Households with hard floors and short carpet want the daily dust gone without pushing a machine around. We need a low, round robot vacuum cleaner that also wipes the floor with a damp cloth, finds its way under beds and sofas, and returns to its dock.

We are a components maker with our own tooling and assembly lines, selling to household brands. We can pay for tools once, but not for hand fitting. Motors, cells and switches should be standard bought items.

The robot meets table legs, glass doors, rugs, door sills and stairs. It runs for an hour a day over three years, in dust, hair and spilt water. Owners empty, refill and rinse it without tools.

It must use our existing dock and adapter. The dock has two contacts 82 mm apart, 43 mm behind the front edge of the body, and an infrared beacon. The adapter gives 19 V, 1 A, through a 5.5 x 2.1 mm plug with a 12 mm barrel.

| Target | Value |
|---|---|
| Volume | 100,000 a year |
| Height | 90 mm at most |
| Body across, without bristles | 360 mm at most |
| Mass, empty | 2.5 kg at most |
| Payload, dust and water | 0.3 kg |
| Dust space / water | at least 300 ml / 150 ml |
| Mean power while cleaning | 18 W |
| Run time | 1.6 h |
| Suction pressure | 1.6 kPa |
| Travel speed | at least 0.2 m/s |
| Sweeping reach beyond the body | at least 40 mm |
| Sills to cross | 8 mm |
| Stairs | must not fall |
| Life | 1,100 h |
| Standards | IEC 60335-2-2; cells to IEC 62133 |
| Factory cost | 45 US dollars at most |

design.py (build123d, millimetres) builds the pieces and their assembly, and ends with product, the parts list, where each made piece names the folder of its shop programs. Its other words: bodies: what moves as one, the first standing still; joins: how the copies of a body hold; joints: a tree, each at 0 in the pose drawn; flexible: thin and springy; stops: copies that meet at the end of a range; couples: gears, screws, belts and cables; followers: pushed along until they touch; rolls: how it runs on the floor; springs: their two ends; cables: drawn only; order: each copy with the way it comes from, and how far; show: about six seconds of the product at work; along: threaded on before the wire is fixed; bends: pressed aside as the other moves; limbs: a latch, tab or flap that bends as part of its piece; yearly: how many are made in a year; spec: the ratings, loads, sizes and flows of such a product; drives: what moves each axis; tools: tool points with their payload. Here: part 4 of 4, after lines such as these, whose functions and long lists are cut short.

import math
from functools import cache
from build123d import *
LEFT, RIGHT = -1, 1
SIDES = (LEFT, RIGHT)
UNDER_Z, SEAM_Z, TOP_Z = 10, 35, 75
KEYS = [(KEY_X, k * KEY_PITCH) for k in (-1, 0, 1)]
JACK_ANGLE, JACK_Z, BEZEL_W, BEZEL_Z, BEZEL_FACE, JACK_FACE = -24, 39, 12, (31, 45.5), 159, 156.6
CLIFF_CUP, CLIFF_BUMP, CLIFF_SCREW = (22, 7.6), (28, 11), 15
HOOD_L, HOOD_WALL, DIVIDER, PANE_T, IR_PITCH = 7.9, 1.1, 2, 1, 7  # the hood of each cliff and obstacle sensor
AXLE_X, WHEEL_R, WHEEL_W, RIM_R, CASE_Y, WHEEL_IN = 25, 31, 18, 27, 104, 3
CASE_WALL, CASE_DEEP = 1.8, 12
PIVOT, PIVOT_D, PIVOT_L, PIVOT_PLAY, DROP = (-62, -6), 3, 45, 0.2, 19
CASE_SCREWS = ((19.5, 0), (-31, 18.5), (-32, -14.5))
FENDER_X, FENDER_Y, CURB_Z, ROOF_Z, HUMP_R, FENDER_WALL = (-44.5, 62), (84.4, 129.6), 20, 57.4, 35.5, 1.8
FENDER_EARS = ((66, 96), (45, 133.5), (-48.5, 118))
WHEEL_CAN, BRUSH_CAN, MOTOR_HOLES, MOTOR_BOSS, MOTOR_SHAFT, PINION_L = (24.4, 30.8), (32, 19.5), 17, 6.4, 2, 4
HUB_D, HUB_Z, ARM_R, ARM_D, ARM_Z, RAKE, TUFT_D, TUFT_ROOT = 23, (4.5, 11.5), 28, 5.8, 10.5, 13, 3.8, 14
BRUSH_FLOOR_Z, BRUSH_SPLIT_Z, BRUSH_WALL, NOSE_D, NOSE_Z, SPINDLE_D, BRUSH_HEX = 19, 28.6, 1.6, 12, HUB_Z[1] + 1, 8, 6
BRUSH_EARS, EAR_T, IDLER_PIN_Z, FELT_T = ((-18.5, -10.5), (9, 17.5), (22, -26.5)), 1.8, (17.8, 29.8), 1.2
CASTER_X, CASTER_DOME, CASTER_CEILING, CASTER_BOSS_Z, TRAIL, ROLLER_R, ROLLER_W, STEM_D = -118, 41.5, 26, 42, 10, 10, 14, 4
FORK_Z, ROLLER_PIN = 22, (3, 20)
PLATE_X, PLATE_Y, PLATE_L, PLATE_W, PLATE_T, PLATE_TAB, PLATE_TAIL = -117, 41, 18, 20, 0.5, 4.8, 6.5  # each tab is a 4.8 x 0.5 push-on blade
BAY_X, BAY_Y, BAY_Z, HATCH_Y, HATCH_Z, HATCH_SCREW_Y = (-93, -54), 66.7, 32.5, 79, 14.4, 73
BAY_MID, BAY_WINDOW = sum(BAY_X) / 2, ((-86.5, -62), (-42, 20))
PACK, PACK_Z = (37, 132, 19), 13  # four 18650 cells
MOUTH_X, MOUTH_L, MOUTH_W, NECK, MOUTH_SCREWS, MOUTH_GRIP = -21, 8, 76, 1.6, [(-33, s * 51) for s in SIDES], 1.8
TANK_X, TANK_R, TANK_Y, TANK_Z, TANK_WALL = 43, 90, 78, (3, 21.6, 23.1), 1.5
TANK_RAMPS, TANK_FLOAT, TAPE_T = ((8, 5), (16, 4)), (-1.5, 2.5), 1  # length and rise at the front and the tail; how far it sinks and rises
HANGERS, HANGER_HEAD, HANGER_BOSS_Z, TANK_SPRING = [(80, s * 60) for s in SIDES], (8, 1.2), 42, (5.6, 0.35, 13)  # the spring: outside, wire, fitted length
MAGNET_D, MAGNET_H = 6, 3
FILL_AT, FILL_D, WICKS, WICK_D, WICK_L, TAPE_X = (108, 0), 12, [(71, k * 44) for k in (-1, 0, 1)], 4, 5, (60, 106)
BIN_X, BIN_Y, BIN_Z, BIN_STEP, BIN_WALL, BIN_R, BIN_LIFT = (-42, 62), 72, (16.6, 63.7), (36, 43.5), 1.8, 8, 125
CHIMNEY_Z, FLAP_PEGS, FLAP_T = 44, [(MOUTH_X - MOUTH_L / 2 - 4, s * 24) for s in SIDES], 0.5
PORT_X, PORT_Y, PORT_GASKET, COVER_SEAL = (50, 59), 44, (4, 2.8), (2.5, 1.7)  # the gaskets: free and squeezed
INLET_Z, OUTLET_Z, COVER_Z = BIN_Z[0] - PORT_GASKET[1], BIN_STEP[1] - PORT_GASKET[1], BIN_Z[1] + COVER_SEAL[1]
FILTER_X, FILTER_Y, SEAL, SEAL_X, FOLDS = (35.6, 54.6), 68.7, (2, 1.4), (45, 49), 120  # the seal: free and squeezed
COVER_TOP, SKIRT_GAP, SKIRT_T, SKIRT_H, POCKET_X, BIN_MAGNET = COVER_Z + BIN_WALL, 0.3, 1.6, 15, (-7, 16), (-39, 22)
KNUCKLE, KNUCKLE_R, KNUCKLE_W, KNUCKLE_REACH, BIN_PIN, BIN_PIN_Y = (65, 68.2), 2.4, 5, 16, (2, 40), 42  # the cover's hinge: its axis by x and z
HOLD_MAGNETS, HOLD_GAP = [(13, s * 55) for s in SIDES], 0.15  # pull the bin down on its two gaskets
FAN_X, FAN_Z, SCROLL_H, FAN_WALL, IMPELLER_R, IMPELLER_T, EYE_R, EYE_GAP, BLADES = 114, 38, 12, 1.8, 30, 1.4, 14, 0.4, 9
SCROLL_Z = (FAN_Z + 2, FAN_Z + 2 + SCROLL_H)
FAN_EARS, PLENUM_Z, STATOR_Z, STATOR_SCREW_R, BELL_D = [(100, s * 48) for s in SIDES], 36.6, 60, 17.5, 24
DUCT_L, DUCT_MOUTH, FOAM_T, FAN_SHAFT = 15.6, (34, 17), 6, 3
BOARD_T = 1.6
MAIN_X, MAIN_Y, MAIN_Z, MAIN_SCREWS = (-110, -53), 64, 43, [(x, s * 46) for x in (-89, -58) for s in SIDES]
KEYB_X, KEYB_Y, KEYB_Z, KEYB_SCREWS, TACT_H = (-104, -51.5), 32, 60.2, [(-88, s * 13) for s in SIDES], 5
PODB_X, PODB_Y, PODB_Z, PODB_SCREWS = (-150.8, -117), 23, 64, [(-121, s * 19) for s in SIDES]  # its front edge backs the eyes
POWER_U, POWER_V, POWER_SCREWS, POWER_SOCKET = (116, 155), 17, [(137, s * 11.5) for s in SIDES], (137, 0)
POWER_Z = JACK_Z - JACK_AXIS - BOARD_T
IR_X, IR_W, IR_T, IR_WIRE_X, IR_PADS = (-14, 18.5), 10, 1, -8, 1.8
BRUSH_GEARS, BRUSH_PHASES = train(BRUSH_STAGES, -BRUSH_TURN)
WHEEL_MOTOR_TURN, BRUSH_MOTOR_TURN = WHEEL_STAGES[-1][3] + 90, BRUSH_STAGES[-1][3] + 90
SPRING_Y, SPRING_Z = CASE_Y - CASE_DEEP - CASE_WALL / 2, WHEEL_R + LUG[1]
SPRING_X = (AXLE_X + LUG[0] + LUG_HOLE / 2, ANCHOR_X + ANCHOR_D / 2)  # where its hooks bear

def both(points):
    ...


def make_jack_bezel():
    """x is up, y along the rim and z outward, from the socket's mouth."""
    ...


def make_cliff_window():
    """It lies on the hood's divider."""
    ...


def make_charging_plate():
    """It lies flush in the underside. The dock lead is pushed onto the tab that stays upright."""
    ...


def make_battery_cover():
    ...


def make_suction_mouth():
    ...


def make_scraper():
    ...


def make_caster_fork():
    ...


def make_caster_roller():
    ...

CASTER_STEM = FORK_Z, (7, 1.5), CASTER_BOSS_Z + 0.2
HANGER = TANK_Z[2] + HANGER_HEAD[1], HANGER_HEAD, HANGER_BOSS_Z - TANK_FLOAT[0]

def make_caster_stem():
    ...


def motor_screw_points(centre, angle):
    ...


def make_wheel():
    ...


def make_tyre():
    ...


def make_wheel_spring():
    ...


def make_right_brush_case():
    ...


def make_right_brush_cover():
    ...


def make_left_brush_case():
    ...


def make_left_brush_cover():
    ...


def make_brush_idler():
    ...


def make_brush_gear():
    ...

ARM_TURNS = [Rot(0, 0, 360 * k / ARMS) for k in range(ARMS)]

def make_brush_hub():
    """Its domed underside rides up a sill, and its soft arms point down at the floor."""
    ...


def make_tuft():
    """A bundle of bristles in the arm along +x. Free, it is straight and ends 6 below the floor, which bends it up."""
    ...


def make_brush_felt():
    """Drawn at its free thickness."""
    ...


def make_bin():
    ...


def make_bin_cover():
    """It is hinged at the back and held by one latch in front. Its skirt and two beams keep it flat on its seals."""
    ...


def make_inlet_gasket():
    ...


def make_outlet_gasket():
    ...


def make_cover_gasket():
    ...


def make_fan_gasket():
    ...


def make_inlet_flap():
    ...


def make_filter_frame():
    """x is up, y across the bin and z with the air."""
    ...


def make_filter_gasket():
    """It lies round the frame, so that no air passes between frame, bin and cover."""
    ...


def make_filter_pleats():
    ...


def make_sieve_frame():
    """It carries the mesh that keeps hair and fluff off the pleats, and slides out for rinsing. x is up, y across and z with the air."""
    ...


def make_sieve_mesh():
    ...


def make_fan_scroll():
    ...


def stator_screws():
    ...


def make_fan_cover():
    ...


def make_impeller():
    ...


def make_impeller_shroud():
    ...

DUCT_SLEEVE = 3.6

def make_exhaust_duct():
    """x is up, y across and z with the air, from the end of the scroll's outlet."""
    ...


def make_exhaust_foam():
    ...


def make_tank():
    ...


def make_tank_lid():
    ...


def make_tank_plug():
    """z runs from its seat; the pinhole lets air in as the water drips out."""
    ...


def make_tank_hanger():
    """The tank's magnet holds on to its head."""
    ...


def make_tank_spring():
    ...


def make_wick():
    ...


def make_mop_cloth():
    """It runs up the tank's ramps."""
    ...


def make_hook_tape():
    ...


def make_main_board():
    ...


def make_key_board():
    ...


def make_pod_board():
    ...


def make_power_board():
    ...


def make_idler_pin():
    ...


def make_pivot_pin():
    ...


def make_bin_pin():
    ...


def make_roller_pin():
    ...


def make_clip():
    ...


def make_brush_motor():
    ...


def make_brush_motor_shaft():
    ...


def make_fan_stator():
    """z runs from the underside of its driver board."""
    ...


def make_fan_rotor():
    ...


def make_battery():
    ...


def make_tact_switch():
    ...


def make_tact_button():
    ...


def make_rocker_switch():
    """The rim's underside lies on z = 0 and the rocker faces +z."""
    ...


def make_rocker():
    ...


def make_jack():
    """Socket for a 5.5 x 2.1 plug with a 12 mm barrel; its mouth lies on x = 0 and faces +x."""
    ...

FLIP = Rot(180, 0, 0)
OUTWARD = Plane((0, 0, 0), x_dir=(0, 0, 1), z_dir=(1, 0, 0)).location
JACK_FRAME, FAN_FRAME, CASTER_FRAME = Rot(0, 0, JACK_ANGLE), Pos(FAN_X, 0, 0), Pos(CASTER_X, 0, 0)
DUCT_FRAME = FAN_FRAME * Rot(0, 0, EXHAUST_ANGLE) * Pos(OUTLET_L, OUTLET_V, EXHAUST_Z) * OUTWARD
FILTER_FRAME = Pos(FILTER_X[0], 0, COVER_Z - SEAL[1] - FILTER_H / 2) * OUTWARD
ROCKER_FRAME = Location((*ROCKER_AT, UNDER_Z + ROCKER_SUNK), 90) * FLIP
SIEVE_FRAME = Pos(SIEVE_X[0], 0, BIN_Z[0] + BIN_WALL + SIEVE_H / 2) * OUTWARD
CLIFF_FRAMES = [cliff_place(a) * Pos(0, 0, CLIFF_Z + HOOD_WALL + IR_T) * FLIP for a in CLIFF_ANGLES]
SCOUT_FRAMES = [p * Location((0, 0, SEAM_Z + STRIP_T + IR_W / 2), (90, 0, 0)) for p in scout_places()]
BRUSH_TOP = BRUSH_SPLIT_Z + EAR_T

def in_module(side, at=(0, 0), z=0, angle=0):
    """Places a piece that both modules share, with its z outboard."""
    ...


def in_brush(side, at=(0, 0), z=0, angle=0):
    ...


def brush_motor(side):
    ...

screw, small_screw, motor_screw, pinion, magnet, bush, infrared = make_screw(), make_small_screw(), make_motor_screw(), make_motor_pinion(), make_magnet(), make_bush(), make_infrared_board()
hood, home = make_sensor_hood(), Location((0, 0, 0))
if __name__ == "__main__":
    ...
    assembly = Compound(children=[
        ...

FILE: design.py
        *[in_module(s, at, -CASE_DEEP - CASE_WALL) * FLIP * small_screw for s in SIDES for at in CASE_SCREWS],  # Case screw
        *[in_module(s) * make_wheel() for s in SIDES],  # Wheel
        *[in_module(s) * make_tyre() for s in SIDES],  # Tyre
        *[in_module(s, PIVOT, sum(FENDER_Y) / 2 - CASE_Y - PIVOT_L / 2) * make_pivot_pin() for s in SIDES],  # Pivot pin
        *[Location((SPRING_X[0], s * SPRING_Y, SPRING_Z), (0, 90, 0)) * make_wheel_spring() for s in SIDES],  # Wheel spring
        *[Pos(x, s * y, CURB_Z + 2) * screw for s in SIDES for x, y in FENDER_EARS],  # Module screw
        in_brush(LEFT) * make_left_brush_case(),  # Left brush case-1
        in_brush(RIGHT) * make_right_brush_case(),  # Right brush case-1
        in_brush(LEFT) * make_left_brush_cover(),  # Left brush cover-1
        in_brush(RIGHT) * make_right_brush_cover(),  # Right brush cover-1
        *[brush_motor(s) * make_brush_motor() for s in SIDES],  # Brush motor
        *[brush_motor(s) * make_brush_motor_shaft() for s in SIDES],  # Brush motor shaft
        *[in_brush(s, at, BRUSH_SPLIT_Z) * FLIP * motor_screw for s in SIDES for at in motor_screw_points(BRUSH_GEARS[2], BRUSH_MOTOR_TURN)],  # Motor screw
        *[in_brush(s, BRUSH_GEARS[2], BRUSH_SPLIT_Z - 0.2 - PINION_L, BRUSH_PHASES[2]) * pinion for s in SIDES],  # Motor pinion
        *[in_brush(s, BRUSH_GEARS[1], 0, BRUSH_PHASES[1]) * make_brush_idler() for s in SIDES],  # Brush idler
        *[in_brush(s, BRUSH_GEARS[1], IDLER_PIN_Z[0]) * make_idler_pin() for s in SIDES],  # Idler pin
        *[in_brush(s, angle=BRUSH_PHASES[0]) * make_brush_gear() for s in SIDES],  # Brush gear
        *[in_brush(s, at, BRUSH_TOP) * screw for s in SIDES for at in BRUSH_EARS],  # Gearbox screw
        *[in_brush(s, z=HUB_Z[1]) * make_brush_felt() for s in SIDES],  # Brush felt
        *[in_brush(s, angle=BRUSH_PHASES[0]) * make_brush_hub() for s in SIDES],  # Brush hub
        *[in_brush(s, angle=BRUSH_PHASES[0]) * spin * make_tuft() for s in SIDES for spin in ARM_TURNS],  # Tuft
        *[in_brush(s, z=HUB_Z[0] + 2) * FLIP * small_screw for s in SIDES],  # Brush screw
        CASTER_FRAME * make_caster_fork(),  # Caster fork-1
        CASTER_FRAME * make_caster_stem(),  # Caster stem-1
        CASTER_FRAME * Location((TRAIL, 0, ROLLER_R), (90, 0, 0)) * make_caster_roller(),  # Caster roller-1
        CASTER_FRAME * Location((TRAIL, ROLLER_PIN[1] / 2, ROLLER_R), (90, 0, 0)) * make_roller_pin(),  # Roller pin-1
        *[Pos(*at, groove + 0.02) * make_clip() for places, (*_, groove) in (([(CASTER_X, 0)], CASTER_STEM), (HANGERS, HANGER)) for at in places],  # Clip
        *[Pos(PLATE_X, s * PLATE_Y, UNDER_Z) * make_charging_plate() for s in SIDES],  # Charging plate
        *[place * Pos(0, 0, IR_T) * hood for place in CLIFF_FRAMES + SCOUT_FRAMES],  # Sensor hood
        *[place * Pos(0, 0, IR_T + HOOD_L) * make_cliff_window() for place in CLIFF_FRAMES],  # Cliff window
        *[place * infrared for place in CLIFF_FRAMES + SCOUT_FRAMES],  # Infrared board
        *[place * Pos(CLIFF_SCREW, 0) * FLIP * small_screw for place in CLIFF_FRAMES],  # Cliff screw
        home * make_suction_mouth(),  # Suction mouth-1
        home * make_scraper(),  # Scraper-1
        *[Pos(*at, UNDER_Z - MOUTH_GRIP) * FLIP * small_screw for at in MOUTH_SCREWS],  # Mouth screw
        Pos(0, 0, INLET_Z) * make_inlet_gasket(),  # Inlet gasket-1
        home * make_bin(),  # Bin-1
        home * make_bin_cover(),  # Bin cover-1
        *[Location((KNUCKLE[0], s * BIN_PIN_Y - BIN_PIN[1] / 2, KNUCKLE[1]), (-90, 0, 0)) * make_bin_pin() for s in SIDES],  # Bin pin
        Pos(0, 0, COVER_Z - COVER_SEAL[0]) * make_cover_gasket(),  # Cover gasket-1
        Pos(0, 0, CHIMNEY_Z) * make_inlet_flap(),  # Inlet flap-1
        FILTER_FRAME * make_filter_frame(),  # Filter frame-1
        FILTER_FRAME * make_filter_pleats(),  # Filter pleats-1
        FILTER_FRAME * Pos(0, 0, SEAL_X[0] - FILTER_X[0]) * make_filter_gasket(),  # Filter gasket-1
        SIEVE_FRAME * make_sieve_frame(),  # Sieve frame-1
        SIEVE_FRAME * make_sieve_mesh(),  # Sieve mesh-1
        Pos(0, 0, OUTLET_Z) * make_outlet_gasket(),  # Outlet gasket-1
        Pos(0, 0, PLENUM_Z) * make_fan_gasket(),  # Fan gasket-1
        FAN_FRAME * make_fan_scroll(),  # Fan scroll-1
        FAN_FRAME * make_fan_cover(),  # Fan cover-1
        FAN_FRAME * make_impeller(),  # Impeller-1
        FAN_FRAME * make_impeller_shroud(),  # Impeller shroud-1
        Pos(FAN_X, 0, STATOR_Z) * make_fan_stator(),  # Fan stator-1
        Pos(FAN_X, 0, STATOR_Z) * make_fan_rotor(),  # Fan rotor-1
        *[FAN_FRAME * Pos(*at, STATOR_Z + 1.2) * small_screw for at in stator_screws()],  # Stator screw
        *[Pos(*at, SCROLL_Z[0]) * screw for at in FAN_EARS],  # Fan screw
        DUCT_FRAME * make_exhaust_duct(),  # Exhaust duct-1
        DUCT_FRAME * Pos(0, 0, DUCT_L - DUCT_SLEEVE - FOAM_T) * make_exhaust_foam(),  # Exhaust foam-1
        home * make_tank(),  # Tank-1
        home * make_tank_lid(),  # Tank lid-1
        Pos(*FILL_AT, TANK_Z[2] - 2) * make_tank_plug(),  # Tank plug-1
        *[Pos(*at, TANK_Z[0] - TAPE_T) * make_wick() for at in WICKS],  # Wick
        *[Pos(x, 0, TANK_Z[0] - TAPE_T) * make_hook_tape() for x in TAPE_X],  # Hook tape
        home * make_mop_cloth(),  # Mop cloth-1
        *[Pos(*at) * make_tank_hanger() for at in HANGERS],  # Tank hanger
        *[Pos(*at, HANGER[0]) * make_tank_spring() for at in HANGERS],  # Tank spring
        *[Pos(*at, TANK_Z[2] - MAGNET_H) * magnet for at in HANGERS],  # Magnet
        Pos(*BIN_MAGNET, COVER_TOP) * magnet,  # Magnet-3
        *[Pos(*at, z) * magnet for z in (BIN_Z[0] - HOLD_GAP - MAGNET_H, BIN_Z[0]) for at in HOLD_MAGNETS],  # Magnet
        Pos(BAY_MID, 0, PACK_Z) * make_battery(),  # Battery-1
        home * make_battery_cover(),  # Battery cover-1
        *[Pos(*at, HATCH_Z - 1.8) * FLIP * screw for at in both([(BAY_MID, HATCH_SCREW_Y)])],  # Hatch screw
        Pos(0, 0, MAIN_Z) * make_main_board(),  # Main board-1
        *[Pos(*at, MAIN_Z + BOARD_T) * screw for at in MAIN_SCREWS],  # Board screw
        JACK_FRAME * Pos(0, 0, POWER_Z) * make_power_board(),  # Power board-1
        *[JACK_FRAME * Pos(*at, POWER_Z + BOARD_T) * screw for at in POWER_SCREWS],  # Board screw
        JACK_FRAME * Pos(JACK_FACE, 0, POWER_Z + BOARD_T) * make_jack(),  # Jack-1
        JACK_FRAME * Pos(JACK_FACE, 0, JACK_Z) * OUTWARD * make_jack_bezel(),  # Jack bezel-1
        ROCKER_FRAME * make_rocker_switch(),  # Rocker switch-1
        ROCKER_FRAME * make_rocker(),  # Rocker-1
        Pos(0, 0, KEYB_Z) * make_key_board(),  # Key board-1
        *[Pos(*at, KEYB_Z + BOARD_T) * make_tact_switch() for at in KEYS],  # Tact switch
        *[Pos(*at, KEYB_Z + BOARD_T) * make_tact_button() for at in KEYS],  # Tact button
        Pos(0, 0, PODB_Z) * FLIP * make_pod_board(),  # Pod board-1
        *[Pos(*at, z) * FLIP * small_screw for points, z in ((KEYB_SCREWS, KEYB_Z), (PODB_SCREWS, PODB_Z - BOARD_T)) for at in points],  # Deck screw
    ])
